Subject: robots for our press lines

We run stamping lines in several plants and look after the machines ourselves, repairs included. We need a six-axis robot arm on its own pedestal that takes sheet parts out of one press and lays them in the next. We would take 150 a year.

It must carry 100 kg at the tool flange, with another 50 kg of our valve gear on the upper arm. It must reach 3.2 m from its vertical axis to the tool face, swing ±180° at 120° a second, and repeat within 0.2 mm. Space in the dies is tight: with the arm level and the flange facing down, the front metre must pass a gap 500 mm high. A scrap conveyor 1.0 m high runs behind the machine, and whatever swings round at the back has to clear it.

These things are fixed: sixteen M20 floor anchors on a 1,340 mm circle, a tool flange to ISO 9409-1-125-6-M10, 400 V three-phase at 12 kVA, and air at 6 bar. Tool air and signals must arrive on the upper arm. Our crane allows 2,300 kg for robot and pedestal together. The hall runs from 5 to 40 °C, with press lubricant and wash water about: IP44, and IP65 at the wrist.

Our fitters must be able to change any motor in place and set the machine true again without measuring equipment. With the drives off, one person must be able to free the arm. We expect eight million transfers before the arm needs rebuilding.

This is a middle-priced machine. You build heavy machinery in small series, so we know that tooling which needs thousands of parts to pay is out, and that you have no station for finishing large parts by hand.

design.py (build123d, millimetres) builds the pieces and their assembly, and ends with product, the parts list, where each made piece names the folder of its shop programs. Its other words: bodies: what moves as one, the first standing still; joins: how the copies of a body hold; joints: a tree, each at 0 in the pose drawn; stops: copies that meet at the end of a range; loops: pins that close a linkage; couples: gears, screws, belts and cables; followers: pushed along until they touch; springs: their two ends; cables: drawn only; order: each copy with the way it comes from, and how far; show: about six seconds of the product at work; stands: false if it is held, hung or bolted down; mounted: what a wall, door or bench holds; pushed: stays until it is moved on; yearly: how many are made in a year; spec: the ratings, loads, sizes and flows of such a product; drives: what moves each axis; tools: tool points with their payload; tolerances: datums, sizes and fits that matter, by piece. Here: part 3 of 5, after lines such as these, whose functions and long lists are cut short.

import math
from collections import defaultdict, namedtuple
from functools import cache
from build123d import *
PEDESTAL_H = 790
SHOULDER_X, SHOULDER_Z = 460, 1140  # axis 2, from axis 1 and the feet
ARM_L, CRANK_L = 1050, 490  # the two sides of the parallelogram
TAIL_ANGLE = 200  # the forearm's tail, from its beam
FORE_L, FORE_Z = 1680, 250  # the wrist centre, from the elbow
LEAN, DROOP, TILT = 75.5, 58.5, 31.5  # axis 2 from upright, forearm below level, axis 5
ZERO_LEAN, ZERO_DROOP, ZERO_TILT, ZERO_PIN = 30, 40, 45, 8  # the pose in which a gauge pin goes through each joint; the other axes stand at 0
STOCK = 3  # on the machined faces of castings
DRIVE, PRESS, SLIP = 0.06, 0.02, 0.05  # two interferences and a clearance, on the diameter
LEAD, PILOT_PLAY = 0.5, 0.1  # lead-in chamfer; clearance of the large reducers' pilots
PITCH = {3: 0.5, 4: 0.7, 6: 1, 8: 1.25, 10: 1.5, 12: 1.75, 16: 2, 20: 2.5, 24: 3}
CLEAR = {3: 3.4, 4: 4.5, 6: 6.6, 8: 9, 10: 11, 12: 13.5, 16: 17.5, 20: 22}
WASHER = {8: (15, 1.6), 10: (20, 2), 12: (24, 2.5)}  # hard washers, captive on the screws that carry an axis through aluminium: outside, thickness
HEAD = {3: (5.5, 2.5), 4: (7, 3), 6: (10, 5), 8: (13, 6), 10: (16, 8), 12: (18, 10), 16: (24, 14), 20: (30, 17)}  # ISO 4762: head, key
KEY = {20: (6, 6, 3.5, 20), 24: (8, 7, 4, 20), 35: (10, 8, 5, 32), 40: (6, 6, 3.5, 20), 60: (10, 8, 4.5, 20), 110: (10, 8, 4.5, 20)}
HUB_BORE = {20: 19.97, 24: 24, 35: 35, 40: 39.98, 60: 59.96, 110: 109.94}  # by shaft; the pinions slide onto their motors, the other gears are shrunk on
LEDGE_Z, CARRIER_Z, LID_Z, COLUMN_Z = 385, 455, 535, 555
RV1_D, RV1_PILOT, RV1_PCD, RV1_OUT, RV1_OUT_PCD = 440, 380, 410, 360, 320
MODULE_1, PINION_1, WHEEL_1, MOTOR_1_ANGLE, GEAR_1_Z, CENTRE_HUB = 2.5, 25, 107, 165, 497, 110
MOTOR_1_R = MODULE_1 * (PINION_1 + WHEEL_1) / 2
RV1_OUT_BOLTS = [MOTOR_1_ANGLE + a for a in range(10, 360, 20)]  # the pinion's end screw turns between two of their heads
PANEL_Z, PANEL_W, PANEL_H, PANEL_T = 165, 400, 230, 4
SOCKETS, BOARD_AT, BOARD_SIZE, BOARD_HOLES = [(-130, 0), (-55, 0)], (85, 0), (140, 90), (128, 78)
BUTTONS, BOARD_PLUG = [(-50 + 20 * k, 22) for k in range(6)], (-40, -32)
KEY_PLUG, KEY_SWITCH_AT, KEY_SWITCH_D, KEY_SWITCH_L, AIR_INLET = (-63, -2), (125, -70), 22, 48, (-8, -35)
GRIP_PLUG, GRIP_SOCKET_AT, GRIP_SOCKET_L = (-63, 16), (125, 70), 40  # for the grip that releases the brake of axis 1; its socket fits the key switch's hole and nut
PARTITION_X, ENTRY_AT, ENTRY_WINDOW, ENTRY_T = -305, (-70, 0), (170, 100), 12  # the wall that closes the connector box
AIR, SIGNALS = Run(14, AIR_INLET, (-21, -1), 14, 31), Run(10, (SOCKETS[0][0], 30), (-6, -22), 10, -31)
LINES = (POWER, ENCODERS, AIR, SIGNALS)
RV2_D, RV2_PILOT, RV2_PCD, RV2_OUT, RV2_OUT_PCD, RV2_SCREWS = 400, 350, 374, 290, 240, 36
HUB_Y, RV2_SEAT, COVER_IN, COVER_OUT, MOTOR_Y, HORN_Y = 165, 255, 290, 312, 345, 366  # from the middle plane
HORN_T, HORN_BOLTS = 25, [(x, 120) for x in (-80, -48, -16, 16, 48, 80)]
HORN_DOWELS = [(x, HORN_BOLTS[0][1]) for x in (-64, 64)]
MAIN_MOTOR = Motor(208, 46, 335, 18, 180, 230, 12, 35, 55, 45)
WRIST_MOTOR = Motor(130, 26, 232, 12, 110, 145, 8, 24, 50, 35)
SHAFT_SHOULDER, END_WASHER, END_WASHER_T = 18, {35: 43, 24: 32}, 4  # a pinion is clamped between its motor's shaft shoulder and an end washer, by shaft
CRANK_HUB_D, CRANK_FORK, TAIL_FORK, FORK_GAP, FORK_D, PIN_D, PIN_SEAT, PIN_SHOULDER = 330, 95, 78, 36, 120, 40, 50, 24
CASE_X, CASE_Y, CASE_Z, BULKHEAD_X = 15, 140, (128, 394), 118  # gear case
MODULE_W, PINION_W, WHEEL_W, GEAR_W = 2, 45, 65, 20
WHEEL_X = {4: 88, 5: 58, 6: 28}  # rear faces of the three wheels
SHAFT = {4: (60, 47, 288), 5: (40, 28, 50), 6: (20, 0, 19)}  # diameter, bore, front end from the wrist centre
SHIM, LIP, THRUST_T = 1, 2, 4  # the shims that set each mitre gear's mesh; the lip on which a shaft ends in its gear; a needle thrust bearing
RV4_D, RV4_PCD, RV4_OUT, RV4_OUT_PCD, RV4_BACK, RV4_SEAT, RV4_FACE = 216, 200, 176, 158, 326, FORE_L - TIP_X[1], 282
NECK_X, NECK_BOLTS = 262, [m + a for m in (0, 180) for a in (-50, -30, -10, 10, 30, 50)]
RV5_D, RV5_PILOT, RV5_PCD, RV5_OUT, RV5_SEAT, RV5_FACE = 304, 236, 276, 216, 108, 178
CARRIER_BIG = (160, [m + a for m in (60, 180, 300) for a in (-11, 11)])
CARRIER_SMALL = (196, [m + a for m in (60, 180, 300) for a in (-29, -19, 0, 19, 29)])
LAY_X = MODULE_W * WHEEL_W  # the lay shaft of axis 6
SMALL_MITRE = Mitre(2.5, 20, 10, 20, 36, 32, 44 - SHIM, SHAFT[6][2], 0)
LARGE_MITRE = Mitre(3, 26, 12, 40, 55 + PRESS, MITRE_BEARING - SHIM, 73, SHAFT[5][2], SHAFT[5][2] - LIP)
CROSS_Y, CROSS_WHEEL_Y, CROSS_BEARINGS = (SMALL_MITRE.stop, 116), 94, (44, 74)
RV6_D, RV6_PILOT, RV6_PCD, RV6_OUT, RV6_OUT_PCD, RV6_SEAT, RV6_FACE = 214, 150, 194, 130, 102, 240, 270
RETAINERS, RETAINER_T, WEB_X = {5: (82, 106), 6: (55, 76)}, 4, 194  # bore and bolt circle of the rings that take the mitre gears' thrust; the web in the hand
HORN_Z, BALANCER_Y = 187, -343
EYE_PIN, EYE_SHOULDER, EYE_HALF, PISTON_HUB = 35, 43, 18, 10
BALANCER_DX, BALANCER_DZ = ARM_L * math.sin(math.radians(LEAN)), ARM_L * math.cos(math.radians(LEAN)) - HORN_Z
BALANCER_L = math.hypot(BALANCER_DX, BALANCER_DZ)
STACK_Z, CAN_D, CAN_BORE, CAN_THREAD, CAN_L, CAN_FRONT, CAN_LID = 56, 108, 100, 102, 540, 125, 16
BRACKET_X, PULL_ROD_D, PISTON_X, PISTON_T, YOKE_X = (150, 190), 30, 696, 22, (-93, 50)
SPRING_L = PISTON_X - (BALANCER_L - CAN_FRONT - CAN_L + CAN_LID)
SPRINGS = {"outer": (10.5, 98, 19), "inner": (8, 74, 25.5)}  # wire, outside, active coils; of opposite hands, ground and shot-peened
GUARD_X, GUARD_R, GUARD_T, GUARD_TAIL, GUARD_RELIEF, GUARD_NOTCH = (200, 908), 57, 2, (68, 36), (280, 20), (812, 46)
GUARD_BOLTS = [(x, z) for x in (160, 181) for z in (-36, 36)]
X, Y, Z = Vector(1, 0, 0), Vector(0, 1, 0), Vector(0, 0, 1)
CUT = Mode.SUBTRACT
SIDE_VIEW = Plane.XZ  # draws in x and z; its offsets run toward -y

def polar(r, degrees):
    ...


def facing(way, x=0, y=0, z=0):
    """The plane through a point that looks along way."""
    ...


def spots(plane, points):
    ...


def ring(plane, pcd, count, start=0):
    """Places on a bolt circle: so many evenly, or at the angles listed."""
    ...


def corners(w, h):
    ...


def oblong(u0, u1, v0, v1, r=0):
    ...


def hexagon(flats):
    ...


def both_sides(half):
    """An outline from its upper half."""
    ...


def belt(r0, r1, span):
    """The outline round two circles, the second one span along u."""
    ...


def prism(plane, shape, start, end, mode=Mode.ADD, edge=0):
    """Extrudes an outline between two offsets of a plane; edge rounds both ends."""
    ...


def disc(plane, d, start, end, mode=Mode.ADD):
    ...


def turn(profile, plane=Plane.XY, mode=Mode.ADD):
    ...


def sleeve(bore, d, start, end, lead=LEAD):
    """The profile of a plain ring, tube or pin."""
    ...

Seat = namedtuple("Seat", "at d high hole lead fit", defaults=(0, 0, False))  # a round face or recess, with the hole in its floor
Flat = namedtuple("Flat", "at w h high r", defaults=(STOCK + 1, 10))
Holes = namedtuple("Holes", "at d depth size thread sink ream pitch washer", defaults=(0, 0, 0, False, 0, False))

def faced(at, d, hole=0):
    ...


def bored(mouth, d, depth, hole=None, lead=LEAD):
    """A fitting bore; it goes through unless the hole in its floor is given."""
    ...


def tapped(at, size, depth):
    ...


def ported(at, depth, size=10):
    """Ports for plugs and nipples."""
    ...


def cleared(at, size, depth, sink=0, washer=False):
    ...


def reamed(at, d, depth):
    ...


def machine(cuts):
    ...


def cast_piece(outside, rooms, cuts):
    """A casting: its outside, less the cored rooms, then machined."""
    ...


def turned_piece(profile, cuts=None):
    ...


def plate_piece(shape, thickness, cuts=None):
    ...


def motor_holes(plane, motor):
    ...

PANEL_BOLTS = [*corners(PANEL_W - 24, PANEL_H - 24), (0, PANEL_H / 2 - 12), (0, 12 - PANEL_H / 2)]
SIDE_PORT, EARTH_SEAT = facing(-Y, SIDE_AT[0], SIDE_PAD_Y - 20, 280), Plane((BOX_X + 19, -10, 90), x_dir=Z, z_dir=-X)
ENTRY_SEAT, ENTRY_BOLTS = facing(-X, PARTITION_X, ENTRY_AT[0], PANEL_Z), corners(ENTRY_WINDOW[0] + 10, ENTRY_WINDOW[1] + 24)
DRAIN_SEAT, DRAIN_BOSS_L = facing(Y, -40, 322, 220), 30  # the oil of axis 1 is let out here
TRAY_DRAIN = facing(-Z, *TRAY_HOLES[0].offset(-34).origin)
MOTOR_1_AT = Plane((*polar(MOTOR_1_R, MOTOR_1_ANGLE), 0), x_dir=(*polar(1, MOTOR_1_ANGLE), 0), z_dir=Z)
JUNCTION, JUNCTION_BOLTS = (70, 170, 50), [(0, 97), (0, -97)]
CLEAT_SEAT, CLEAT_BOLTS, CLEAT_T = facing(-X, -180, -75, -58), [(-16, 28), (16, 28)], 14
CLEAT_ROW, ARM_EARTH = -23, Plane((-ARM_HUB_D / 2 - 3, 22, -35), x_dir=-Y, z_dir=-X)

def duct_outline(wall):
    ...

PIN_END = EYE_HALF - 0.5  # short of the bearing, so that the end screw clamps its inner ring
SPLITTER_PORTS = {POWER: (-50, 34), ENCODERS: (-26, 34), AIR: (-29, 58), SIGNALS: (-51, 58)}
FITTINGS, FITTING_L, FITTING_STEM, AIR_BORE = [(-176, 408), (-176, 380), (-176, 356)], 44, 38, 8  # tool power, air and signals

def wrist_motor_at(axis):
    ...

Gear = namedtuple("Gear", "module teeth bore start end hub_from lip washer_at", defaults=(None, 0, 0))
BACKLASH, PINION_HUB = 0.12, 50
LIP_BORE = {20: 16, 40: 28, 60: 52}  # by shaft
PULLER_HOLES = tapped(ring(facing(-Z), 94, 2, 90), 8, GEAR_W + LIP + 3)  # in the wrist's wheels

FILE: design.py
GEARS = {
    "axis 1 wheel": Gear(MODULE_1, WHEEL_1, CENTRE_HUB, 0, 26),
    "axis 1 pinion": Gear(MODULE_1, PINION_1, MAIN_MOTOR.shaft, 30, 60, SHAFT_SHOULDER, washer_at=MAIN_MOTOR.reach + 1),
    **{f"wheel {a}": Gear(MODULE_W, WHEEL_W, SHAFT[a][0], 0, GEAR_W + lip, lip=lip) for a, lip in zip(SHAFT, (LIP, LIP, 0))},
    **{f"pinion {a}": Gear(MODULE_W, PINION_W, WRIST_MOTOR.shaft, WHEEL_X[a] - 1, max(WHEEL_X[a] + GEAR_W + 2, WRIST_MOTOR.reach + 3),
                           SHAFT_SHOULDER, washer_at=WRIST_MOTOR.reach + 1) for a in SHAFT},
}


def half_tooth(module, teeth, r):
    """Half the angle, in radians, that a 20 degree involute tooth spans at radius r."""
    pitch = module * teeth / 2
    inv = lambda at: math.tan(a := math.acos(min(1, pitch * math.cos(math.radians(20)) / at))) - a
    return (math.pi * module / 2 - BACKLASH) / (2 * pitch) + inv(pitch) - inv(r)


def gear_mouth(gear):
    """The far end of a gear's bore, from outside: a recess for the end washer, a lip, or a chamfer."""
    bore = HUB_BORE[gear.bore]
    if gear.washer_at:
        recess = END_WASHER[gear.bore] + 0.5
        return [(recess, gear.end, LEAD), (recess, gear.washer_at), (bore, gear.washer_at, LEAD)]
    return [(LIP_BORE[gear.bore], gear.end), (LIP_BORE[gear.bore], gear.end - gear.lip), (bore, gear.end - gear.lip)] if gear.lip else [(bore, gear.end, LEAD)]


def gear_blank(gear):
    tip, bore = gear.module * (gear.teeth + 2), HUB_BORE[gear.bore]
    hub = [(bore, gear.hub_from, LEAD), (PINION_HUB, gear.hub_from, 1), (PINION_HUB, gear.start, 1)] if gear.hub_from else [(bore, gear.start, LEAD)]
    return [*hub, (tip, gear.start, 0.2), (tip, gear.end, 0.2), *gear_mouth(gear)]


def keyway_top(d):
    return d / 2 + KEY[d][1] - KEY[d][2] + 0.3


def hub_keyway(d, start, end):
    prism(Plane.XY, oblong(0, keyway_top(d), -KEY[d][0] / 2, KEY[d][0] / 2), start, end, CUT)


def key_seat(d, end, way):
    """The floor of the keyway next to a shaft's end; way is the side of that end."""
    return Plane((d / 2 - KEY[d][2], 0, end - way * (KEY[d][3] / 2 + 2)), x_dir=Z, z_dir=X)


def key_outline(d):
    width, _, _, length = KEY[d]
    return Pos((width - length) / 2, 0) * belt(width / 2, width / 2, length - width)


def shaft_keyway(d, end, way):
    prism(key_seat(d, end, way), key_outline(d), 0, KEY[d][1], CUT)


def spur_gear(gear):
    pitch, edges = gear.module * gear.teeth / 2, []
    root, tip = pitch - 1.25 * gear.module, pitch + gear.module
    radii = [root + (tip - root) * k / 5 for k in range(6)]
    flank = lambda k, s: [polar(r, 360 * k / gear.teeth + s * math.degrees(half_tooth(gear.module, gear.teeth, r))) for r in radii]
    for k in range(gear.teeth):
        up, down = flank(k, -1), flank(k, 1)[::-1]
        edges += [Edge.make_spline(up), Edge.make_line(up[-1], down[0]), Edge.make_spline(down), Edge.make_line(down[-1], flank(k + 1, -1)[0])]
    with BuildPart() as wheel:
        prism(Plane.XY, Wire(edges), gear.start, gear.end)
        if gear.hub_from:
            turn([(0, gear.hub_from), *gear_blank(gear)[1:3], (PINION_HUB + 4, gear.start), (PINION_HUB + 4, gear.start + 1), (0, gear.start + 1)])
        low, bore = gear.hub_from or gear.start, HUB_BORE[gear.bore]
        turn([(0, low), (bore + 2 * LEAD, low), (bore, low + LEAD), *gear_mouth(gear)[::-1], (2 * root, gear.end), (2 * root, gear.end + 1), (0, gear.end + 1)], mode=CUT)
        hub_keyway(gear.bore, low, gear.end)
        if gear.teeth == WHEEL_W:
            machine({"puller": PULLER_HOLES})
    return wheel.part


def mitre_point(mitre, height, share=1):
    """Diameter and z of a point so high above the pitch cone; share is 1 at the large end of the teeth."""
    pitch, lift = mitre.module * mitre.teeth / 2, height * mitre.module / math.sqrt(2)
    return 2 * (pitch + lift) * share, (pitch - lift) * share


def mitre_toe(mitre):
    return 1 - mitre.face / (mitre.module * mitre.teeth / math.sqrt(2))


def mitre_blank(mitre):
    """A mitre gear has the apex of its cone at the origin."""
    toe, heel, bore = mitre_point(mitre, 1, mitre_toe(mitre)), mitre_point(mitre, 1), HUB_BORE[mitre.bore]
    floor = mitre.recess or toe[1]
    recess = [(mitre.bore + 10, toe[1]), (mitre.bore + 10, floor)] if mitre.recess else []
    front = [*recess, (LIP_BORE[mitre.bore], floor), (LIP_BORE[mitre.bore], mitre.stop), (bore, mitre.stop)]
    return [(bore, mitre.end, LEAD), (mitre.hub, mitre.end, LEAD), (mitre.hub, mitre.back), (mitre.hub + 8, mitre.back), (heel[0], heel[1] + 2), heel, toe, *front]


def mitre_gap(mitre, share):
    """The corners of the tooth gap that lies half a pitch past +x."""
    spur, points = mitre.teeth * math.sqrt(2), []
    heights = (1.15, 0.75, 0.35, 0, -0.35, -0.7, -1.25)
    for s, height in [*[(-1, h) for h in heights], *[(1, h) for h in heights[::-1]]]:
        d, z = mitre_point(mitre, height, share)
        half = math.pi / mitre.teeth - math.sqrt(2) * half_tooth(mitre.module, spur, mitre.module * (spur / 2 + height))
        turned = math.pi / mitre.teeth + s * half
        points.append(Vector(d / 2 * math.cos(turned), d / 2 * math.sin(turned), z))
    return points


def mitre_gear(mitre):
    near, far = mitre_gap(mitre, 0.5), mitre_gap(mitre, 1.3)
    level = lambda points, x: Wire.make_polygon([p * (x / p.X) for p in points])
    gap = Solid.make_loft([level(near, near[6].X), level(far, far[0].X)], ruled=True)
    with BuildPart() as gear:
        turn(mitre_blank(mitre))
        with PolarLocations(0, mitre.teeth):
            add(gap, mode=CUT)
        hub_keyway(mitre.bore, 0, mitre.end)
    return gear.part


def shaft_span(axis):
    """A long shaft's ends, back from the wrist centre."""
    return SHAFT[axis][2], FORE_L - (WHEEL_X[axis] if axis < 6 else CASE_X - 9)


SEAT_DEPTH = 45  # for a needle bearing and a seal in each end of a hollow shaft
CLIP_D, CLIP_T = 19, 1.2
TUBE_WALL = {60: 7.14, 40: 6.5}  # of tubes 1 mm over size; that of shaft 5 is bought honed to H8, so that its bearings slide in
# Shaft 6 has a third bearing at mid-span, and whirls from 4300 rpm; shaft 5 from 3200 rpm at the least. They turn at up to 2375 and 2565 rpm.
STEADY = sum(shaft_span(5)) // 2


def shaft_seats(d, start, end):
    """The ground lengths in the bore of shaft 4."""
    return [(start, start + SEAT_DEPTH), (end - SEAT_DEPTH, end)] if d == SHAFT[4][0] else []


def clip_groove(end):
    """Diameter, from and to of the groove for the circlip (DIN 471) on which the wheel of shaft 6 stops."""
    return CLIP_D, end - GEAR_W - 2 - CLIP_T - 0.1, end - GEAR_W - 2


def ground_size(d):
    """Tolerance m5 on the thin shafts, m6 on the thick ones."""
    return d + (0.012 if d <= 30 else PRESS)


def keyed_shaft(d, bore, start, end, run=0):
    """A ground shaft with a keyway at each end; run sets the rear one back."""
    with BuildPart() as shaft:
        turn([(0, start), (ground_size(d), start, LEAD), (ground_size(d), end, LEAD), (0, end)])
        if bore:
            disc(Plane.XY, d + 1 - 2 * TUBE_WALL[d], start, end, CUT)
            for seat in shaft_seats(d, start, end):
                disc(Plane.XY, bore, *seat, CUT)
        if run:
            groove, *span = clip_groove(end - run)
            turn(sleeve(groove, d + 2, *span, 0), mode=CUT)
        shaft_keyway(d, start, -1)
        shaft_keyway(d, end - run, 1)
    return shaft.part


def wheel_seat_end(axis):
    return min(shaft_span(axis)[1], FORE_L - WHEEL_X[axis] + 2)


def long_shaft_sizes(axis):
    return *SHAFT[axis][:2], *shaft_span(axis), shaft_span(axis)[1] - wheel_seat_end(axis)


def make_axis_1_wheel():
    return spur_gear(GEARS["axis 1 wheel"])


def make_axis_1_pinion():
    return spur_gear(GEARS["axis 1 pinion"])


def make_axis_4_wheel():
    return spur_gear(GEARS["wheel 4"])


def make_axis_4_pinion():
    return spur_gear(GEARS["pinion 4"])


def make_axis_4_shaft():
    return keyed_shaft(*long_shaft_sizes(4))


def make_axis_5_wheel():
    return spur_gear(GEARS["wheel 5"])


def make_axis_5_pinion():
    return spur_gear(GEARS["pinion 5"])


def make_axis_5_shaft():
    return keyed_shaft(*long_shaft_sizes(5))


def make_axis_6_wheel():
    return spur_gear(GEARS["wheel 6"])


def make_axis_6_pinion():
    return spur_gear(GEARS["pinion 6"])


def make_axis_6_shaft():
    return keyed_shaft(*long_shaft_sizes(6))


def make_cross_shaft():
    return keyed_shaft(SMALL_MITRE.bore, 0, *CROSS_Y)


def make_small_mitre_gear():
    return mitre_gear(SMALL_MITRE)


def make_large_mitre_gear():
    return mitre_gear(LARGE_MITRE)


# It is pressed onto a spigot of the carrier of axis 4, and takes the mitre gear's thrust. The bearing before it keeps 0.05 to 0.55 mm of end play, so that the neck always seats on the carrier
NECK_SPIGOT, NECK_PLAY = 82, 0.3
NECK_SPACER = [(81, LARGE_MITRE.end + NECK_PLAY, LEAD), (89, LARGE_MITRE.end + NECK_PLAY, 1), (89, RV4_FACE, LEAD), (NECK_SPIGOT, RV4_FACE, LEAD), (NECK_SPIGOT, RV4_FACE - 14), (81, RV4_FACE - 14)]
BEARING_SPACER = sleeve(20.2, 28, CROSS_BEARINGS[0] + 14, CROSS_BEARINGS[1])
WHEEL_SPACER = sleeve(20.2, 28, CROSS_BEARINGS[1] + 14, CROSS_WHEEL_Y)


def make_bearing_spacer():
    return turned_piece(BEARING_SPACER)


def make_wheel_spacer():
    return turned_piece(WHEEL_SPACER)


def retainer(axis):
    bore, pcd = RETAINERS[axis]
    with BuildPart() as plate:
        with BuildSketch():
            Circle(pcd / 2 + 8)
            Circle(bore / 2, mode=CUT)
            with PolarLocations(pcd / 2, 4, 45):
                Circle(CLEAR[6] / 2, mode=CUT)
        extrude(amount=RETAINER_T)
    return plate.part


def make_axis_5_retainer():
    return retainer(5)


def make_axis_6_retainer():
    return retainer(6)


def make_neck_spacer():
    return turned_piece(NECK_SPACER)


# ================================================================ balancer
HORN_SHAPE = [(-100, 106, 4), (100, 106, 4), (100, 128, 10), (0, 268, 46), (-100, 128, 10)]
KEEPER_BOLTS, KEEPER_T = [(0, HORN_Z + 12), (0, HORN_Z - 38)], 4  # one in the pin's head, one in the horn
HORN_CUTS = {"head": Seat(facing(Z, 0, HORN_Z, HORN_T - 3), 55, 3, PIN_SEAT), "pin": bored(facing(Z, 0, HORN_Z, HORN_T - 3), PIN_SEAT, HORN_T - 2.5, lead=0),
             "screws": cleared(spots(facing(Z, z=HORN_T), HORN_BOLTS), 12, HORN_T, 12), "keeper": tapped(spots(facing(Z, z=HORN_T), KEEPER_BOLTS[1:]), 6, 12)}
HORN_DOWEL_HOLES = reamed([facing(-Z, x, y) for x, y in HORN_DOWELS], 10, 11)
HORN_FACE = -BALANCER_Y - HORN_Y - HORN_T  # from the middle of the balancer
HORN_PIN = [(0, HORN_FACE), (54, HORN_FACE, LEAD), (54, HORN_FACE + 3, LEAD), (PIN_SEAT + DRIVE, HORN_FACE + 3), (PIN_SEAT + DRIVE, -EYE_HALF - 3, 1), (EYE_SHOULDER, -EYE_HALF - 3),
            (EYE_SHOULDER, -EYE_HALF), (EYE_PIN, -EYE_HALF), (EYE_PIN, PIN_END, 1), (0, PIN_END)]
HORN_PIN_CUTS = {"end": tapped([facing(Z, z=PIN_END)], 8, 20), "keeper": tapped([facing(-Z, 0, HORN_Z - KEEPER_BOLTS[0][1], HORN_FACE)], 6, 12)}
BRACKET_CUTS = {
    **{f"eye {s}": faced(facing(Y * s, y=s * (EYE_HALF + 3)), 92, 62) for s in (1, -1)},
    "bearing": bored(facing(Y, y=EYE_HALF + 3), 62 - 2 * PRESS, 2 * EYE_HALF + 3, 56),
    "grease": ported([facing(-X, -43)], 14, 6),
    "front": Flat(facing(X, BRACKET_X[1]), 60, 180),
    "rods": tapped([facing(X, BRACKET_X[1], 0, s * STACK_Z) for s in (1, -1)], 24, 34),
    "guard": tapped([facing(-Y, x, -GUARD_R, z) for x, z in GUARD_BOLTS], 6, 14),
}


@cache
def bracket_outside():
    with BuildPart() as bracket:
        head = both_sides([(BRACKET_X[0] - 2, 74.5, 8), (BRACKET_X[1] + STOCK, 74.5)])
        prism(SIDE_VIEW, [(20, 26), (120, 26, 25), *head, (137, -60), (134, -12, 10), (20, -20)], -18, 18)  # its neck clears the shoulder cover
        disc(SIDE_VIEW, 86, -EYE_HALF - 3 - STOCK, EYE_HALF + 3 + STOCK)
        prism(SIDE_VIEW, oblong(BRACKET_X[0], BRACKET_X[1] - 1, -48, 48, 6), 0, GUARD_R)
        disc(SIDE_VIEW, 56, -30, 30, CUT)
    return bracket.part


YOKE_CUTS = {
    **{f"eye {s}": faced(facing(Y * s, y=s * 29), 72, 62) for s in (1, -1)},
    "bearing": bored(facing(-Y, y=-29), 62 - 2 * PRESS, 29 + EYE_HALF, 56),
    "grease": ported([facing(X, YOKE_X[1])], 21, 6),
    "rear": Flat(facing(-X, YOKE_X[0]), 70, 190),
    "front": Flat(facing(X, YOKE_X[1]), 90, 200),
    "screws": cleared([facing(X, YOKE_X[1], 0, s * STACK_Z) for s in (1, -1)], 20, YOKE_X[1] - YOKE_X[0]),
}


@cache
def yoke_outside():
    with BuildPart() as yoke:
        prism(SIDE_VIEW, oblong(-42, YOKE_X[1], -STACK_Z, STACK_Z), -25, 25)
        prism(Plane.XY, [(-88, -5), (-40, -20), (-40, 20), (-88, 5)], -8, 8)
        prism(SIDE_VIEW, oblong(-88, -40, -STACK_Z, STACK_Z), -4, 4)
        for s in (1, -1):
            turn([(0, YOKE_X[0] - STOCK), (54, YOKE_X[0] - STOCK), (54, 34), (62, 37), (62, YOKE_X[1] + STOCK), (0, YOKE_X[1] + STOCK)], facing(X, z=s * STACK_Z))
        disc(SIDE_VIEW, 70, -29 - STOCK, 29 + STOCK)
        disc(SIDE_VIEW, 56, -40, 40, CUT)
    return yoke.part


# Inside the cans
CAN = [(CAN_THREAD, 0), (CAN_D, 0, LEAD), (CAN_D, CAN_L, LEAD), (CAN_THREAD, CAN_L), (CAN_THREAD, CAN_L - 20), (CAN_BORE, CAN_L - 20), (CAN_BORE, 20), (CAN_THREAD, 20)]
LID_RIM = [(CAN_D, -3, LEAD), (CAN_D, 0), (98, 0), (98, 4), (CAN_THREAD, 4), (CAN_THREAD, CAN_LID, 1.5)]
GUIDE_D, GUIDE_FLANGE, GUIDE_L = 57, (SPRINGS["inner"][1], 3), 225  # the sleeve that keeps the inner spring straight; the spring stands on its flange
REAR_LID = [(34, -3, LEAD), *LID_RIM, (GUIDE_FLANGE[0], CAN_LID, LEAD), (GUIDE_FLANGE[0], CAN_LID - GUIDE_FLANGE[1]), (34, CAN_LID - GUIDE_FLANGE[1])]
SPRING_GUIDE = [(PULL_ROD_D + 1, -GUIDE_FLANGE[1]), (GUIDE_FLANGE[0] + 0.1, -GUIDE_FLANGE[1], LEAD), (GUIDE_FLANGE[0] + 0.1, 0), (GUIDE_D, 0), (GUIDE_D, GUIDE_L - 15), (GUIDE_D - 8, GUIDE_L), (PULL_ROD_D + 1, GUIDE_L)]
LID_NOSE = -CAN_FRONT - YOKE_X[0]
FRONT_LID = [(0, LID_NOSE), (54, LID_NOSE, 1), (60, -8), (80, -3), *LID_RIM, (0, CAN_LID)]

REAR_LID_CUTS = {"spanner": Holes(ring(facing(-Z, z=-3), 88, 2), 6, 7)}
FRONT_LID_CUTS = {"vents": Holes(ring(facing(-Z, z=-3), 88, 2), 6, CAN_LID + 5), "yoke": tapped([facing(-Z, z=LID_NOSE)], 20, CAN_LID - LID_NOSE + 5)}
ROD_ENDS, ROD_SHOULDER = (BRACKET_X[1] - 29, PISTON_X + PISTON_T), PISTON_X - PISTON_HUB
PULL_ROD = [(0, ROD_ENDS[0]), (24, ROD_ENDS[0], 2), (24, BRACKET_X[1] - 5), (20, BRACKET_X[1] - 5), (20, BRACKET_X[1]), (PULL_ROD_D, BRACKET_X[1], LEAD),
            (PULL_ROD_D, ROD_SHOULDER, LEAD), (20, ROD_SHOULDER), (20, ROD_SHOULDER + 5), (24, ROD_SHOULDER + 5), (24, ROD_ENDS[1], 2), (0, ROD_ENDS[1])]
PISTON_D, TAPE_GROOVE = CAN_BORE - 1, CAN_BORE - 3.1
PISTON = [(0, -PISTON_HUB), (GUIDE_D, -PISTON_HUB, 1), (GUIDE_D, 0), (PISTON_D, 0, 1), (PISTON_D, 6), (TAPE_GROOVE, 6), (TAPE_GROOVE, 16), (PISTON_D, 16), (PISTON_D, PISTON_T, 1), (0, PISTON_T)]
PISTON_CUTS = {"rod": tapped([facing(Z, z=PISTON_T)], 24, PISTON_T + PISTON_HUB + 6), "vents": Holes(ring(facing(Z, z=PISTON_T), 36, 2), 5, PISTON_T + PISTON_HUB + 2)}
GUARD_NOSE = [(GUARD_TAIL[0], GUARD_TAIL[1], 6), (GUARD_X[0] - 22, STACK_Z - 4), (GUARD_X[0], STACK_Z - 4)]


def make_horn():
    return plate_piece(HORN_SHAPE, HORN_T, HORN_CUTS | {"dowels": HORN_DOWEL_HOLES})


def make_horn_pin():
    return turned_piece(HORN_PIN, HORN_PIN_CUTS)


def make_pin_keeper():
    (_, top), (_, low) = KEEPER_BOLTS
    return plate_piece(oblong(-13, 13, low - 12, top + 12, 10), KEEPER_T, {"screws": cleared(spots(facing(Z, z=KEEPER_T), KEEPER_BOLTS), 6, KEEPER_T)})


def make_balancer_bracket():
    return cast_piece(bracket_outside(), [], BRACKET_CUTS)


def make_balancer_yoke():
    return cast_piece(yoke_outside(), [], YOKE_CUTS)


def make_spring_can():
    return turned_piece(CAN)


def make_rear_lid():
    return turned_piece(REAR_LID, REAR_LID_CUTS)


def make_spring_guide():
    return turned_piece(SPRING_GUIDE)


def make_front_lid():
    return turned_piece(FRONT_LID, FRONT_LID_CUTS)


def make_pull_rod():
    return turned_piece(PULL_ROD)


def make_piston():
    return turned_piece(PISTON, PISTON_CUTS)


def coil_spring(wire, d, _coils):
    return turned_piece(sleeve(d - 2 * wire, d, 0, SPRING_L, 0))


def make_outer_spring():
    return coil_spring(*SPRINGS["outer"])


def make_inner_spring():
    return coil_spring(*SPRINGS["inner"])


def make_balancer_guard():
    """The edges of its flat blank are rounded by machine, 0.5 mm, which is not drawn."""
    with BuildPart() as guard:
        with BuildSketch(Plane.YZ.offset(GUARD_X[0])):
            SlotCenterToCenter(2 * STACK_Z, 2 * (GUARD_R + GUARD_T), rotation=90)
            SlotCenterToCenter(2 * STACK_Z, 2 * GUARD_R, rotation=90, mode=CUT)
            Rectangle(2 * GUARD_R, 1, align=(Align.MIN, Align.CENTER), mode=CUT)  # the seam
        extrude(amount=GUARD_X[1] - GUARD_X[0])
        y, z = polar(2 * GUARD_R, 90 - GUARD_RELIEF[1])
        prism(Plane.YZ, both_sides([(0, STACK_Z), (y, STACK_Z + z), (2 * GUARD_R, STACK_Z)]), GUARD_X[0], GUARD_RELIEF[0], CUT)  # clears the shoulder
        prism(SIDE_VIEW, oblong(GUARD_NOTCH[0], GUARD_X[1], -GUARD_NOTCH[1], GUARD_NOTCH[1]), -2 * GUARD_R, 0, CUT)  # clears the cone pin
        prism(SIDE_VIEW, both_sides(GUARD_NOSE), GUARD_R, GUARD_R + GUARD_T)
        for x, z in GUARD_BOLTS:
            disc(facing(-Y, x, 0, z), CLEAR[6], 0, 2 * GUARD_R, CUT)
    return guard.part


# ================================================================ connector plate and brake-release board
SOCKET_CUTOUT, SOCKET_BOLTS, STANDOFF_L, BOARD_T = (36, 112), corners(32, 130), 10, 1.6
PANEL_HOLES = [*[(u, v, CLEAR[6]) for u, v in PANEL_BOLTS], *[(BOARD_AT[0] + u, BOARD_AT[1] + v, 12) for u, v in BUTTONS],
               *[(BOARD_AT[0] + u, BOARD_AT[1] + v, 4.2) for u, v in corners(*BOARD_HOLES)], (*KEY_SWITCH_AT, KEY_SWITCH_D + 0.5), (*GRIP_SOCKET_AT, KEY_SWITCH_D + 0.5), (*AIR_INLET, CLEAR[12])]
PANEL_CUTS = {"sockets": tapped([p for u, v in SOCKETS for p in spots(facing(Z, u, v, PANEL_T), SOCKET_BOLTS)], 4, PANEL_T + 2)}


def connector_plate_blank():
    with BuildPart() as plate:
        with BuildSketch():
            RectangleRounded(PANEL_W, PANEL_H, 10)
            with Locations(*SOCKETS):
                RectangleRounded(*SOCKET_CUTOUT, 3, mode=CUT)
            for u, v, d in PANEL_HOLES:
                with Locations((u, v)):
                    Circle(d / 2, mode=CUT)
        extrude(amount=PANEL_T)
    return plate.part


def make_connector_plate():
    with BuildPart() as plate:
        add(connector_plate_blank())
        machine(PANEL_CUTS)
    return plate.part


def make_brake_board():
    with BuildPart() as board:
        with BuildSketch():
            Rectangle(*BOARD_SIZE)
            with Locations(*corners(*BOARD_HOLES)):
                Circle(1.6, mode=CUT)
        extrude(amount=BOARD_T)
    return board.part


# ================================================================ bought parts
@cache
def make_screw(size, length, washer=False):
    (head, key), (wide, under) = HEAD[size], WASHER[size] if washer else (0, 0)
    with BuildPart() as screw:
        turn([(0, under - length), (size, under - length, 0.6), (size, 0), *[(wide, 0), (wide, under)] * washer, (head, under), (head, under + size, 0.09 * size), (0, under + size)])
        prism(Plane.XY, hexagon(key), under + 0.45 * size, under + size, CUT)
    return screw.part


def make_nut(size, flats, height):
    with BuildPart() as nut:
        prism(Plane.XY, hexagon(flats), 0, height)
        disc(Plane.XY, size, 0, height, CUT)
    return nut.part


def make_hex_bolt(size, length, flats, head):
    with BuildPart() as bolt:
        prism(Plane.XY, hexagon(flats), 0, head)
        turn([(0, -length), (size, -length, 0.6), (size, 0), (0, 0)])
    return bolt.part


PLUG_L = 8  # plugs and nipples seal on a taper thread, which is drawn straight


def make_oil_plug():
    with BuildPart() as plug:
        turn(sleeve(0, 10, -PLUG_L, 0, 0.6))
        prism(Plane.XY, hexagon(5), -4, 0, CUT)
    return plug.part


def make_breather():
    body = make_hex_bolt(10, PLUG_L, 14, 6)
    with BuildPart() as breather:
        add(body)
        turn(sleeve(0, 13, 6, 22, 1))
        disc(Plane.XY, 4, GEAR_1_Z + 3 - COLUMN_Z, 0)
    return breather.part


def make_grease_nipple():
    body = make_hex_bolt(6, 5.5, 7, 3)
    with BuildPart() as nipple:
        add(body)
        turn([(0, 3), (5, 3), (5, 6), (6.5, 7), (6.5, 10, 1.2), (0, 10)])
    return nipple.part


def make_key_switch():
    with BuildPart() as switch:
        turn([(0, -KEY_SWITCH_L), (KEY_SWITCH_D - 2, -KEY_SWITCH_L, 1), (KEY_SWITCH_D - 2, -16), (KEY_SWITCH_D, -16), (KEY_SWITCH_D, 0), (28, 0), (28, 4, 1), (18, 4), (18, 10, 1), (0, 10)])
        prism(Plane.XY, oblong(-1, 1, -4, 4), 4, 10, CUT)
    return switch.part


def make_grip_socket():
    """Drawn with its bridge plug in."""
    return turned_piece([(0, -GRIP_SOCKET_L), (KEY_SWITCH_D - 2, -GRIP_SOCKET_L, 1), (KEY_SWITCH_D - 2, -16), (KEY_SWITCH_D, -16), (KEY_SWITCH_D, 0),
                         (28, 0), (28, 4, 1), (24, 4), (24, 22, 2), (0, 22)])


def make_ring(bore, d, width, lead=0):
    return turned_piece(sleeve(bore, d, 0, width, lead))


def make_o_ring(bore, cord):
    with BuildPart() as seal:
        Torus((bore + cord) / 2, cord / 2)
    return seal.part


def make_diamond_pin(d, fast, length):
    """Its free end is relieved along x, so that it only clocks."""
    with BuildPart() as pin:
        turn([(0, 0), (d + PRESS, 0, 1), (d + PRESS, fast), (d - SLIP, fast), (d - SLIP, length, 1), (0, length)])
        for s in (1, -1):
            prism(Plane.XY, both_sides([(s * 0.35 * d, 0.5), (s * 0.1 * d, 0.6 * d), (s * 0.6 * d, 0.6 * d)]), fast, length, CUT)
    return pin.part


def make_key(d):
    return plate_piece(key_outline(d), KEY[d][1])


BEARINGS = {  # bore, outside, width, kind
    "32020": (100, 150, 32, "tapered roller bearing 32020 X"), "32008": (40, 68, 19, "tapered roller bearing 32008 X"),
    "5007": (EYE_PIN, 62, 2 * EYE_HALF, "locating cylindrical roller bearing SL04 5007-PP, sealed"), "61848": (240, 300, 28, "ball bearing 61848, sealed"),
    "6012": (60, 95, 18, "ball bearing 6012 C3"), "6011": (55, 90, 18, "ball bearing 6011 C3"), "61915": (75, 105, 16, "ball bearing 61915-2RS"),
    "6206": (30, 62, 16, "ball bearing 6206 C3"), "6204": (20, 47, 14, "ball bearing 6204 C3"), "6904": (20, 37, 9, "ball bearing 61904"),
}


def make_race(name, inner):
    bore, d, width, kind = BEARINGS[name]
    play = 0 if inner else SLIP
    land, track, edge = bore + (0.45 if "roller" in kind else 0.32) * (d - bore) + play, bore + 0.72 * (d - bore) + play, width / 4 - play / 2
    rollers = [(land, width), (land, width - edge), (track, width - edge), (track, edge), (land, edge), (land, 0)]  # one band on the inner ring
    return turned_piece([*[(bore if inner else d, z, 0.3) for z in (0, width)], *rollers])


def o_ring_groove(bore, face):
    """Squeezes a 2 mm cord by a fifth."""
    turn(sleeve(bore - 0.8, bore + 4.8, -1.6, 0, 0), face, CUT)


def motor_rooms(motor):
    """Diameter, rear and front of the rooms for rotor, brake and encoder."""
    return [(round(motor.square * d), -round(motor.length * a), -round(motor.length * b)) for d, a, b in ((0.55, 0.6, 0.1), (0.6, 0.78, 0.65), (0.4, 0.92, 0.82))]


def motor_plugs(motor):
    """The mouths of the keyed power and encoder plugs."""
    side = motor.square / 2
    return [facing(X, side + 16, 0, z) for z in (-85, -45)] if motor is MAIN_MOTOR else [facing(-Z, side + 11, y, -170) for y in (-18, 18)]


def make_motor_stator(motor):
    half, rooms = motor.square / 2, motor_rooms(motor)

    def notched(h):
        corner = [(h, h - motor.notch, 2), (h - 0.55 * motor.notch, h - motor.notch), (h - motor.notch, h - 0.55 * motor.notch), (h - motor.notch, h, 2)]
        return [(*tuple(Vector(*p[:2]).rotate(Axis.Z, a))[:2], *p[2:]) for a in (0, 90, 180, 270) for p in corner]

    with BuildPart() as case:
        prism(Plane.XY, oblong(3 - half, half - 3, 3 - half, half - 3, 8), -motor.flange, 0)
        prism(Plane.XY, notched(half - 3), -0.24 * motor.length, -motor.flange)
        prism(Plane.XY, notched(half), -motor.length, -0.24 * motor.length)
        turn(sleeve(0, motor.pilot - SLIP, -1, 5))
        o_ring_groove(motor.pilot + 5, Plane.XY)
        for plug in motor_plugs(motor):
            prism(plug, oblong(-14, 14, -14, 14, 2), -34, 0)
        for d, rear, front in [*rooms, (motor.shaft + SLIP, rooms[2][1], rooms[0][1]), (motor.shoulder + SLIP, rooms[0][2], 6)]:
            disc(Plane.XY, d, rear, front, CUT)
        for at in motor_holes(Plane.XY, motor):
            disc(at, CLEAR[motor.screw], -motor.flange, 0, CUT)
        if motor is MAIN_MOTOR:
            with BuildSketch(Plane.XY.offset(-motor.length)):  # the grille
                with Locations(*[p for p in HexLocations(7.5, 13, 13).local_locations if abs(p.position.X) + abs(p.position.Y) < 104 and max(map(abs, p.position)) < 80]):
                    RegularPolygon(6, 6)
            extrude(amount=8, mode=CUT)
    return case.part


def centre_hole(motor):
    """DIN 332 form D, for the pinion's end screw."""
    return tapped([facing(Z, z=motor.reach)], 8, 19)


def make_motor_rotor(motor):
    (d, rear, front), _, encoder = motor_rooms(motor)
    with BuildPart() as rotor:
        turn([(0, encoder[1] + 2), (motor.shaft, encoder[1] + 2), (motor.shaft, rear + 0.1), (d - 2, rear + 0.1), (d - 2, front - 0.1),
              (motor.shoulder, front - 0.1), (motor.shoulder, SHAFT_SHOULDER, LEAD), (motor.shaft - PRESS, SHAFT_SHOULDER), (motor.shaft - PRESS, motor.reach, LEAD), (0, motor.reach)])
        shaft_keyway(motor.shaft, motor.reach, 1)
        machine({"centre": centre_hole(motor)})
    return rotor.part


def make_end_washer(motor):
    return make_ring(CLEAR[8], END_WASHER[motor.shaft], END_WASHER_T, LEAD)


def make_motor_insert(motor, room):
    d, rear, front = motor_rooms(motor)[room]
    return turned_piece(sleeve(motor.shaft + 0.2, d, rear, front, 0))


# Each reducer is a case, a carrier and an input, along z in the coordinates of its joint
OIL_ANGLE = 172.5  # between two screws of the case
OIL_PORT = Plane((*polar(RV1_PILOT / 2, OIL_ANGLE), 344), x_dir=Z, z_dir=(*polar(1, OIL_ANGLE), 0))
HOSE_ENDS = (OIL_PORT, facing(-Y, *DRAIN_SEAT.offset(-DRAIN_BOSS_L).origin), TRAY_DRAIN, SIDE_PORT)  # of the oil drain, and of the tray's
RV1_HOLES = {"case port": ported([OIL_PORT], 10),
             "case": cleared(ring(facing(Z, z=LEDGE_Z + 40), RV1_PCD, 24), 12, 40), "carrier": tapped(ring(facing(Z, z=CARRIER_Z), RV1_OUT_PCD, RV1_OUT_BOLTS), 16, 32)}
RV2_HOLES = {"case": cleared(ring(facing(Z, z=COVER_IN), RV2_PCD, RV2_SCREWS, 5), 10, COVER_IN - RV2_SEAT), "carrier": cleared(ring(facing(Z, z=COVER_IN - 5), RV2_OUT_PCD, 18), 16, COVER_IN - 5 - HUB_Y, 17)}
RV4_HOLES = {"case": tapped(ring(facing(Z, z=RV4_SEAT), RV4_PCD, 12, 15), 10, 15.5), "case dowel": reamed(ring(facing(Z, z=RV4_SEAT), RV4_PCD, 1), 8, 18),
             "case zero": reamed(ring(facing(Z, z=RV4_SEAT), RV4_PCD, 1, 30), ZERO_PIN, 18),
             "carrier": tapped(ring(facing(-Z, z=RV4_FACE), RV4_OUT_PCD, NECK_BOLTS), 8, 18)}
RV5_HOLES = {"case": cleared(ring(facing(Z, z=RV5_SEAT + 16), RV5_PCD, 12), 10, 16), "carrier": tapped(ring(facing(Z, z=RV5_FACE), *CARRIER_BIG), 12, 26),
             "carrier too": tapped(ring(facing(Z, z=RV5_FACE), *CARRIER_SMALL), 8, 18), "case jacks": tapped(ring(facing(Z, z=RV5_SEAT + 16), RV5_PCD, 4, 75), 10, 16),
             "case zero": reamed([Plane((*polar(RV5_D / 2, -ZERO_TILT), RV5_SEAT + 8), Z, (*polar(1, -ZERO_TILT), 0))], ZERO_PIN, 14)}
RV6_HOLES = {"case": cleared(ring(facing(Z, z=RV6_SEAT + 23), RV6_PCD, 12, 15), 8, 23, 9), "carrier": tapped(ring(facing(Z, z=RV6_FACE), RV6_OUT_PCD, 12, 15), 10, 20),
             "case zero": reamed(ring(facing(Z, z=RV6_SEAT + 23), RV6_PCD - 10, 1), ZERO_PIN, 14)}
CENTRE_TOP = GEAR_1_Z + GEARS["axis 1 wheel"].end
MOTOR_TIP = MOTOR_Y - MAIN_MOTOR.reach - 1
REDUCER_SEALS = {(1, "carrier"): (344, facing(Z, z=CARRIER_Z)), (2, "case"): (344, facing(Z, z=COVER_IN)), (4, "carrier"): (115, facing(-Z, z=RV4_FACE)),
                 (5, "case"): (245, facing(-Z, z=RV5_SEAT)), (5, "carrier"): (130, facing(Z, z=RV5_FACE)), (6, "case"): (160, facing(-Z, z=RV6_SEAT))}
REDUCERS = {  # holes, the case's outside, the carrier, the input
    1: (RV1_HOLES, [(RV1_PILOT - PILOT_PLAY, 335, 1), (RV1_PILOT - PILOT_PLAY, LEDGE_Z), (RV1_D, LEDGE_Z), (RV1_D, LEDGE_Z + 40, 1), (386, LEDGE_Z + 40), (386, 440)], sleeve(140.1, RV1_OUT - PILOT_PLAY, 332, CARRIER_Z),
        [(82, 345), (140, 345), (140, 445), (CENTRE_HUB + 10, 445), (CENTRE_HUB + 10, GEAR_1_Z), (CENTRE_HUB + PRESS, GEAR_1_Z), (CENTRE_HUB + PRESS, CENTRE_TOP, LEAD),
         (90, CENTRE_TOP, LEAD), (90, CENTRE_TOP - 9), (82, CENTRE_TOP - 9)]),
    2: (RV2_HOLES, [(RV2_PILOT - PILOT_PLAY, 185, 1), (RV2_PILOT - PILOT_PLAY, RV2_SEAT), (RV2_D - 2, RV2_SEAT), (RV2_D - 2, COVER_IN)],
        [(0, HUB_Y), (RV2_OUT - SLIP, HUB_Y, LEAD), (RV2_OUT - SLIP, COVER_IN - 5, LEAD), (64.1, COVER_IN - 5), (64.1, 223.05), (72.1, 223.05), (72.1, 214.95), (0, 214.95)],
        [(0, 215), (72, 215), (72, 223), (64, 223), (64, 325, 1), (MAIN_MOTOR.shaft + PRESS, 325, LEAD), (MAIN_MOTOR.shaft + PRESS, MOTOR_TIP), (0, MOTOR_TIP)]),  # the motor pulls straight out
    4: (RV4_HOLES, [(RV4_D, RV4_SEAT - 15.5), (RV4_D, RV4_SEAT, LEAD), (RV4_OUT - SLIP, RV4_SEAT), (RV4_OUT - SLIP, RV4_BACK, 1)],
        [(70, RV4_FACE - 12), (NECK_SPIGOT + DRIVE, RV4_FACE - 12, 1), (NECK_SPIGOT + DRIVE, RV4_FACE),
         (RV4_OUT - SLIP, RV4_FACE, LEAD), (RV4_OUT - SLIP, RV4_FACE + 6.4), (170, RV4_FACE + 6.4), (170, RV4_BACK - 2), (110.1, RV4_BACK - 2), (110.1, RV4_FACE + 5), (70, RV4_FACE + 5)],
        sleeve(SHAFT[4][0], 110, SHAFT[4][2], 340)),
    5: (RV5_HOLES, [(RV5_PILOT - SLIP, 76, 1), (RV5_PILOT - SLIP, RV5_SEAT), (RV5_D, RV5_SEAT, 1), (RV5_D, RV5_SEAT + 16, 2), (RV5_PILOT, RV5_SEAT + 16), (RV5_PILOT, 165)],
        [(50.1, 86), (130, 86), (130, 78), *sleeve(50.1, RV5_OUT - SLIP, 78, RV5_FACE)[1:]],
        [(0, SHAFT[5][2]), (LARGE_MITRE.bore + PRESS, SHAFT[5][2], LEAD), (LARGE_MITRE.bore + PRESS, LARGE_MITRE.end), (50, LARGE_MITRE.end), (50, 170), (0, 170)]),
    6: (RV6_HOLES, [(RV6_PILOT - SLIP, RV6_SEAT - 11, 1), (RV6_PILOT - SLIP, RV6_SEAT), (RV6_D, RV6_SEAT, 1), (RV6_D, RV6_SEAT + 23, 2)],
        [(29.1, 214), (116, 214), (116, RV6_SEAT - 11), (RV6_OUT - SLIP, RV6_SEAT - 11), (RV6_OUT - SLIP, RV6_FACE, LEAD), (0, RV6_FACE), (0, 263), (29.1, 263)],
        [(0, LAY_X + CROSS_Y[0]), (SMALL_MITRE.bore + PRESS, LAY_X + CROSS_Y[0], LEAD), (SMALL_MITRE.bore + PRESS, LAY_X + SMALL_MITRE.end + SHIM),
         (38, LAY_X + SMALL_MITRE.end + SHIM), (38, WEB_X - 16), (ground_size(30), WEB_X - 16), (ground_size(30), WEB_X), (29, WEB_X + 2), (29, 262), (0, 262)]),
}


def main_bearing(axis):
    """Diameter and place of the rollers between a reducer's carrier and the flange of its case."""
    _, outside, carrier, _ = REDUCERS[axis]
    flange = [p[1] for p in outside if p[0] == max(outside)[0]]
    return max(p[0] for p in carrier if p[1] > outside[0][1]), sum(flange) / len(flange)


def make_reducer_case(axis):
    (holes, outside, *_), (d, z) = REDUCERS[axis], main_bearing(axis)
    bore = [(d, outside[-1][1]), (d, z + 4.05), (d + 8, z + 4.05), (d + 8, z - 4.05), (d, z - 4.05), (d, outside[0][1])]
    body = turned_piece([*outside, *[(across + 0.1, at) for across, at in bore]], {name: cut for name, cut in holes.items() if "case" in name})
    with BuildPart() as case:
        add(body)
        if (axis, "case") in REDUCER_SEALS:
            o_ring_groove(*REDUCER_SEALS[axis, "case"])
        if axis == 4:  # the dowel sits in a slot and only clocks the case
            with BuildSketch(holes["case dowel"].at[0]) as slot:
                SlotOverall(11, 8)
            extrude(slot.sketch, amount=-18, mode=CUT)
    return case.part


def make_reducer_carrier(axis):
    (holes, _, profile, _), (d, z) = REDUCERS[axis], main_bearing(axis)
    body = turned_piece(profile, {name: cut for name, cut in holes.items() if "carrier" in name})
    with BuildPart() as carrier:
        add(body)
        turn(sleeve(d - 2, d + 8, z - 4, z + 4, 0))
        if (axis, "carrier") in REDUCER_SEALS:
            o_ring_groove(*REDUCER_SEALS[axis, "carrier"])
    return carrier.part


def make_reducer_input(axis):
    with BuildPart() as gear:
        turn(REDUCERS[axis][3])
        if axis in (2, 4):
            hub_keyway(*{2: (MAIN_MOTOR.shaft, MOTOR_TIP), 4: (SHAFT[4][0], SHAFT[4][2])}[axis], MOTOR_Y)
        else:
            shaft_keyway(*{1: (CENTRE_HUB, CENTRE_TOP, 1), 5: (LARGE_MITRE.bore, SHAFT[5][2], -1), 6: (SMALL_MITRE.bore, LAY_X + CROSS_Y[0], -1)}[axis])
    return gear.part


def make_pad(length, width, thickness, holes, size, sink=0):
    """A block that screws hold down: a buffer, a cap, a splitter."""
    with BuildPart() as pad:
        prism(Plane.XY, oblong(-length / 2, length / 2, -width / 2, width / 2, 5), 0, thickness, edge=1.5)
        machine({"screws": cleared(spots(facing(Z, z=thickness), holes), size, thickness, sink)})
    return pad.part


def make_junction_box():
    with BuildPart() as box:
        add(make_pad(JUNCTION[0], JUNCTION[1] + 44, 6, JUNCTION_BOLTS, 6))
        prism(Plane.XY, oblong(2 - JUNCTION[0] / 2, JUNCTION[0] / 2 - 2, -JUNCTION[1] / 2, JUNCTION[1] / 2, 8), 3, JUNCTION[2])
    return box.part


def make_cable_clamp():
    with BuildPart() as clamp:
        add(make_pad(56, 32, 30, [(0, -6)], 8, 9))
        for u, d in ((-16, 15), (16, 11)):
            disc(facing(Y, u, 0, 16), d, -20, 20, CUT)
    return clamp.part


def make_harness_cleat():
    with BuildPart() as cleat:
        add(make_pad(84, 84, CLEAT_T, CLEAT_BOLTS, 8))
        for line in LINES:
            disc(facing(Z, line.across, CLEAT_ROW), line.branch, 0, CLEAT_T, CUT)
    return cleat.part


def make_duct_liner():
    with BuildPart() as liner:
        prism(Plane.XY, duct_outline(0.3), -14, 0)
        prism(Plane.XY, duct_outline(4), 0, 3)
        prism(Plane.XY, duct_outline(-4), -14, 3, CUT)
    return liner.part


def make_harness_splitter():
    with BuildPart() as splitter:
        add(make_pad(*PADS["Harness splitter"]))
        disc(facing(X, 0, *SPLITTER_PORTS[AIR]), AIR_BORE, -30, 30, CUT)
    return splitter.part


def make_wave_spring():
    """Drawn 0.15 mm into each face that it presses; it holds shaft 6 on its front thrust bearing as the shafts warm."""
    low, high = -0.15, THRUST_T - CLIP_T + 0.15 - 0.5
    arcs = [Edge.make_three_point_arc((-13.5, high + t), (0, low + t), (13.5, high + t)) for t in (0, 0.5)]
    with BuildPart() as spring:
        prism(SIDE_VIEW, Wire([*arcs, *[Edge.make_line(arcs[0] @ end, arcs[1] @ end) for end in (0, 1)]]), -20, 20)
        turn(sleeve(20.4, 26.8, -1, THRUST_T + 1, 0), mode=Mode.INTERSECT)
    return spring.part


def make_circlip():
    with BuildPart() as clip:
        turn(sleeve(CLIP_D, 27, 0, CLIP_T, 0))
        prism(Plane.XY, oblong(-1.5, 1.5, 0, 15), 0, CLIP_T, CUT)
        for x in (-3.5, 3.5):
            disc(facing(Z, x, 11), 2, 0, CLIP_T, CUT)
    return clip.part


def make_entry_plate():
    with BuildPart() as plate:
        add(make_pad(ENTRY_WINDOW[0] + 28, ENTRY_WINDOW[1] + 42, ENTRY_T, ENTRY_BOLTS, 6))
        for line in LINES:
            disc(facing(Z, line.entry[0] - ENTRY_AT[0], line.entry[1]), line.trunk, 0, ENTRY_T, CUT)
    return plate.part


def make_socket():
    with BuildPart() as socket:
        add(make_pad(44, 144, 5, SOCKET_BOLTS, 4))
        prism(Plane.XY, oblong(-17, 17, -55, 55, 3), -22, 0)
        prism(Plane.XY, oblong(-20, 20, -58, 58, 4), 3, 30)
        prism(Plane.XY, oblong(-16, 16, -54, 54, 2), 12, 30, CUT)
    return socket.part


NIPPLE_L, LUG_T, LUG_L, LOCK_T, GLIDE_ARC, SWITCH_H = 22, 1.2, 24, 0.8, 50, 5


def make_hose_nipple():
    body = make_hex_bolt(10, PLUG_L, 14, 6)
    with BuildPart() as nipple:
        add(body)
        disc(Plane.XY, 13, 6, NIPPLE_L)
        disc(Plane.XY, 6, -PLUG_L, NIPPLE_L, CUT)
    return nipple.part


def make_earth_lug():
    with BuildPart() as lug:
        prism(Plane.XY, belt(8, 3, LUG_L - 3), 0, LUG_T)
        disc(Plane.XY, 8.4, 0, LUG_T, CUT)
    return lug.part


def make_button_cap():
    """Its plunger stands 0.6 over the switch, on a web that gives."""
    tip = SWITCH_H + 0.6 - STANDOFF_L
    return turned_piece([(0, tip), (5, tip), (5, 0.5), (9, 0.5), (9, -PANEL_T), (12.8, -PANEL_T, LEAD), (12.8, 0), (16, 0), (16, 1.5, LEAD), (0, 1.5)])


def make_trunk_grommet():
    with BuildPart() as grommet:
        turn([(0, -24), (67, -24, 2), (67, 0), (76, 0), (76, 4, 1), (0, 4)])
        for line in LINES:
            disc(facing(Z, *line.tube), line.trunk, -24, 4, CUT)
    return grommet.part


def make_glide_pad():
    with BuildPart() as strip:
        with BuildSketch(SIDE_VIEW) as section:
            with Locations((GUARD_R, 0)):
                Rectangle(2.7, 60, align=(Align.MAX, Align.MIN))
        revolve(section.sketch, Axis.Z, GLIDE_ARC)
    return strip.part


def make_fitting():
    with BuildPart() as fitting:
        add(make_hex_bolt(12, FITTING_STEM, 19, 10))
        turn([(0, 10), (17, 10), (17, 24), (19, 25), (19, FITTING_L, 2), (0, FITTING_L)])
        disc(Plane.XY, AIR_BORE, -FITTING_STEM, FITTING_L, CUT)
    return fitting.part


# ================================================================ the links in the pose as drawn
BASE = Pos(0, 0, PEDESTAL_H)
SHOULDER = BASE * Pos(SHOULDER_X, 0, SHOULDER_Z)
ARM = SHOULDER * Rot(0, LEAN - 90, 0)
CRANK = SHOULDER * Rot(0, DROOP - TAIL_ANGLE, 0)
ROD = Pos((CRANK * Pos(CRANK_L, 0, 0)).position) * Rot(0, LEAN - 90, 0)
FORE = Pos((ARM * Pos(ARM_L, 0, 0)).position) * Rot(0, DROOP, 0)
WRIST = FORE * Pos(FORE_L, 0, FORE_Z)
HAND = WRIST * Rot(0, TILT, 0)
BALANCER = SHOULDER * Pos(0, BALANCER_Y, HORN_Z) * Rot(0, -math.degrees(math.atan2(BALANCER_DZ, BALANCER_DX)), 0)
YOKE = BALANCER * Pos(BALANCER_L, 0, 0)


def on(frame, way, x=0, y=0, z=0):
    return frame * facing(way, x, y, z).location


def point(frame, x=0, y=0, z=0):
    return (frame * Pos(x, y, z)).position


def toward(frame, way=Z):
    return point(frame, *way) - frame.position


def meshed(driver, driver_teeth, follower, teeth, contact):
    """Turns the follower about its axis until a gap meets the driver's tooth at the point of contact."""
    def seen(frame):
        p = point(frame.inverse(), *contact)
        return math.degrees(math.atan2(p.Y, p.X)), toward(frame, Vector(-p.Y, p.X, 0))

    (a, along_a), (b, along_b) = seen(driver), seen(follower)
    phase = 0.5 + math.copysign(1, along_a.dot(along_b)) * a * driver_teeth / 360
    return follower * Rot(0, 0, (b - phase * 360 / teeth) % (360 / teeth))


# Every shaft and motor has a frame with z along its axis and x through its key.
MOTOR = {1: BASE * MOTOR_1_AT.offset(COLUMN_Z).location * Rot(0, 0, 90) * Rot(180, 0, 0),
         2: on(SHOULDER, Y, y=-MOTOR_Y) * Rot(0, 0, 90), 3: on(SHOULDER, -Y, y=MOTOR_Y) * Rot(0, 0, -90),
         **{a: on(FORE, X, 0, *wrist_motor_at(a)) * Rot(0, 0, spin) for a, spin in ((4, 0), (5, 0), (6, -90))}}
LONG = on(WRIST, -X)
ROTOR = {1: meshed(BASE, WHEEL_1, MOTOR[1], PINION_1, point(BASE, *polar(MOTOR_1_R / 2, MOTOR_1_ANGLE))), 2: MOTOR[2], 3: MOTOR[3],
         **{a: meshed(LONG, WHEEL_W, MOTOR[a], PINION_W, (MOTOR[a].position + point(FORE, z=FORE_Z)) / 2) for a in SHAFT}}
INPUT_5 = meshed(LONG, LARGE_MITRE.teeth, on(WRIST, -Y), LARGE_MITRE.teeth, point(WRIST, -1, -1))
CROSS = meshed(LONG, SMALL_MITRE.teeth, on(WRIST, Y), SMALL_MITRE.teeth, point(WRIST, -1, 1))
LAY = meshed(CROSS, WHEEL_W, on(HAND, Y, LAY_X), WHEEL_W, point(HAND, LAY_X / 2))
INPUT_6 = meshed(LAY, SMALL_MITRE.teeth, on(HAND, X, LAY_X), SMALL_MITRE.teeth, point(HAND, LAY_X + 1, 1))

# ================================================================ putting it together
# The flat faces of sump, side housing, connector plate, gear lid, cable tube, motor plate, far cheek and wrist cover get a film of flange sealant, which is not drawn
places, bodies, joins, standard = defaultdict(list), defaultdict(list), [], {}


def fit(piece, body, *where):
    """Places copies of a piece on a body, and gives their names."""
    names = [f"{piece}-{len(places[piece]) + k + 1}" for k in range(len(where))]
    places[piece] += where
    bodies[body] += names
    return names


def put(names, way=None, travel=0, press=()):
    """A step of the order; press: the copy that each one is pressed into or onto."""
    joins.extend([name, other, "press"] for name in names for other in press)
    return {"put": names, **({"from": way, "travel": travel} if travel else {})}


def aside(name, steps, way, travel):
    return [{"group": name, "steps": steps}, put(["@" + name], way, travel)]


def thread(male, d, pitch, start, end):
    return {"male": male, "d": d, "pitch": pitch, "from": [0, 0, start], "to": [0, 0, end]}


def screws(body, frame, holes, length):
    """Cap screws of class 10.9 in a set of clearance holes. All but the earth screws go in with thread lock, which also seals the holes that are tapped through."""
    size, where = f"M{holes.size}x{length}", [frame * at.offset(-holes.sink).location for at in holes.at]
    piece = f"Washer screw {size}" if holes.washer else f"Screw {size}"
    standard[piece] = {"bought": f"ISO4762 {size}", "finish": "zinc steel"}
    if holes.washer:
        standard[piece] |= {"bought": f"cap screw {size} class 10.9 with captive washer, ISO 10644", "material": "steel",
                            "threads": [thread(True, holes.size, PITCH[holes.size], 0, WASHER[holes.size][1] - length)]}
    return put(fit(piece, body, *where), toward(where[0]), length + holes.sink + 5)


def screws_from_side(body, frame, holes, length):
    """A ring of screws under an overhang: each is brought in radially."""
    step, middle = screws(body, frame, holes, length), sum((at.origin for at in holes.at), Vector()) / len(holes.at)
    return [{"put": [name], "path": [step["from"] * step["travel"], toward(frame, (at.origin - middle).normalized()) * 300]} for name, at in zip(step["put"], holes.at)]


def dowels(d, length, body, frame, holes, depth, host, way=1):
    where = [frame * at.offset(-depth).location for at in holes.at]
    standard[f"Dowel {d}x{length}"] = {"bought": f"ISO2338 {d}x{length}"}
    return put(fit(f"Dowel {d}x{length}", body, *where), toward(where[0]) * way, length + 10, [host])


def bearing(name, at, shaft, housing, way, travel=60):
    """shaft and housing: each ring's body, and the copy that it is pressed on or in; a ring with a sliding fit has none."""
    rings = [fit(f"Bearing {name} {side} ring", seat[0], at)[0] for side, seat in (("inner", shaft), ("outer", housing))]
    joins.extend([name, seat[1], "press"] for name, seat in zip(rings, (shaft, housing)) if seat[1:])
    return put(rings, toward(at) * way, travel)


def plugs(body, frame, holes, travel=20):
    return put(fit("Oil plug", body, *[frame * at.offset(-1).location for at in holes.at]), toward(frame, holes.at[0].z_dir), travel)

def key(body, frame, d, end, way):
    return {"put": fit("Key {0}x{1}x{3}".format(*KEY[d]), body, frame * key_seat(d, end, way).location), "path": [toward(frame, X) * 6, toward(frame) * way * 450]}


def pad(piece, body, at, length, travel=40):
    """A buffer, cap or box, and its screws."""
    *_, thickness, holes, size, sink = PADS[piece]
    return [put(fit(piece, body, at), toward(at), travel), screws(body, at, cleared(spots(facing(Z, z=thickness), holes), size, thickness, sink), length)]


def o_ring(body, frame, bore, face):
    piece, at = f"O-ring {bore}x2", frame * face.offset(-0.6).location
    standard[piece] = {"bought": f"{piece} FKM", "material": "rubber FKM", "finish": "black rubber"}
    return put(fit(piece, body, at), toward(at), 80)


def earthed(body, at):
    return [put(fit("Earth lug", body, at), toward(at), 40), put(fit("Toothed washer", body, at * Pos(0, 0, LUG_T)), toward(at), 40),
            screws(body, at, cleared([facing(Z, z=LUG_T + LOCK_T)], 8, LUG_T), 12)]


def motor(axis, body, pinion=None):
    kind, size, rotor = ("Main", MAIN_MOTOR, f"rotor {axis}") if axis < 4 else ("Wrist", WRIST_MOTOR, f"rotor {axis}")
    fixed = [fit(f"{kind} motor {part}", body, MOTOR[axis])[0] for part in ("stator", "brake", "encoder")]
    shaft = fit(f"{kind} motor rotor", rotor, ROTOR[axis])
    steps = [put(fixed + shaft), o_ring(body, MOTOR[axis], size.pilot + 5, Plane.XY), key(rotor, ROTOR[axis], size.shaft, size.reach, 1)]
    if pinion:  # it slides on over the key, H7/g6, and the end screw draws it against the shaft's shoulder: no force goes through the motor's bearings
        end = ROTOR[axis] * Pos(0, 0, size.reach + 1)
        steps += [put(fit(pinion, rotor, ROTOR[axis]), toward(end), 70), put(fit(f"{kind} pinion washer", rotor, end), toward(end), 70),
                  screws(rotor, end, cleared([facing(Z, z=END_WASHER_T)], 8, END_WASHER_T), 20) | {"travel": 90}]
    holes = cleared(motor_holes(facing(-Z, z=-size.flange), size), size.screw, size.flange)
    return [*aside(f"motor {axis}", steps, -toward(MOTOR[axis]), 900 if axis == 1 else 700 if axis > 3 else 150), screws(body, MOTOR[axis], holes, 35 if axis < 4 else 25)]


def reducer(name, *parts):
    return [fit(f"{name} reducer {part}", body, at)[0] for part, (body, at) in zip(("case", "carrier", "input"), parts)]
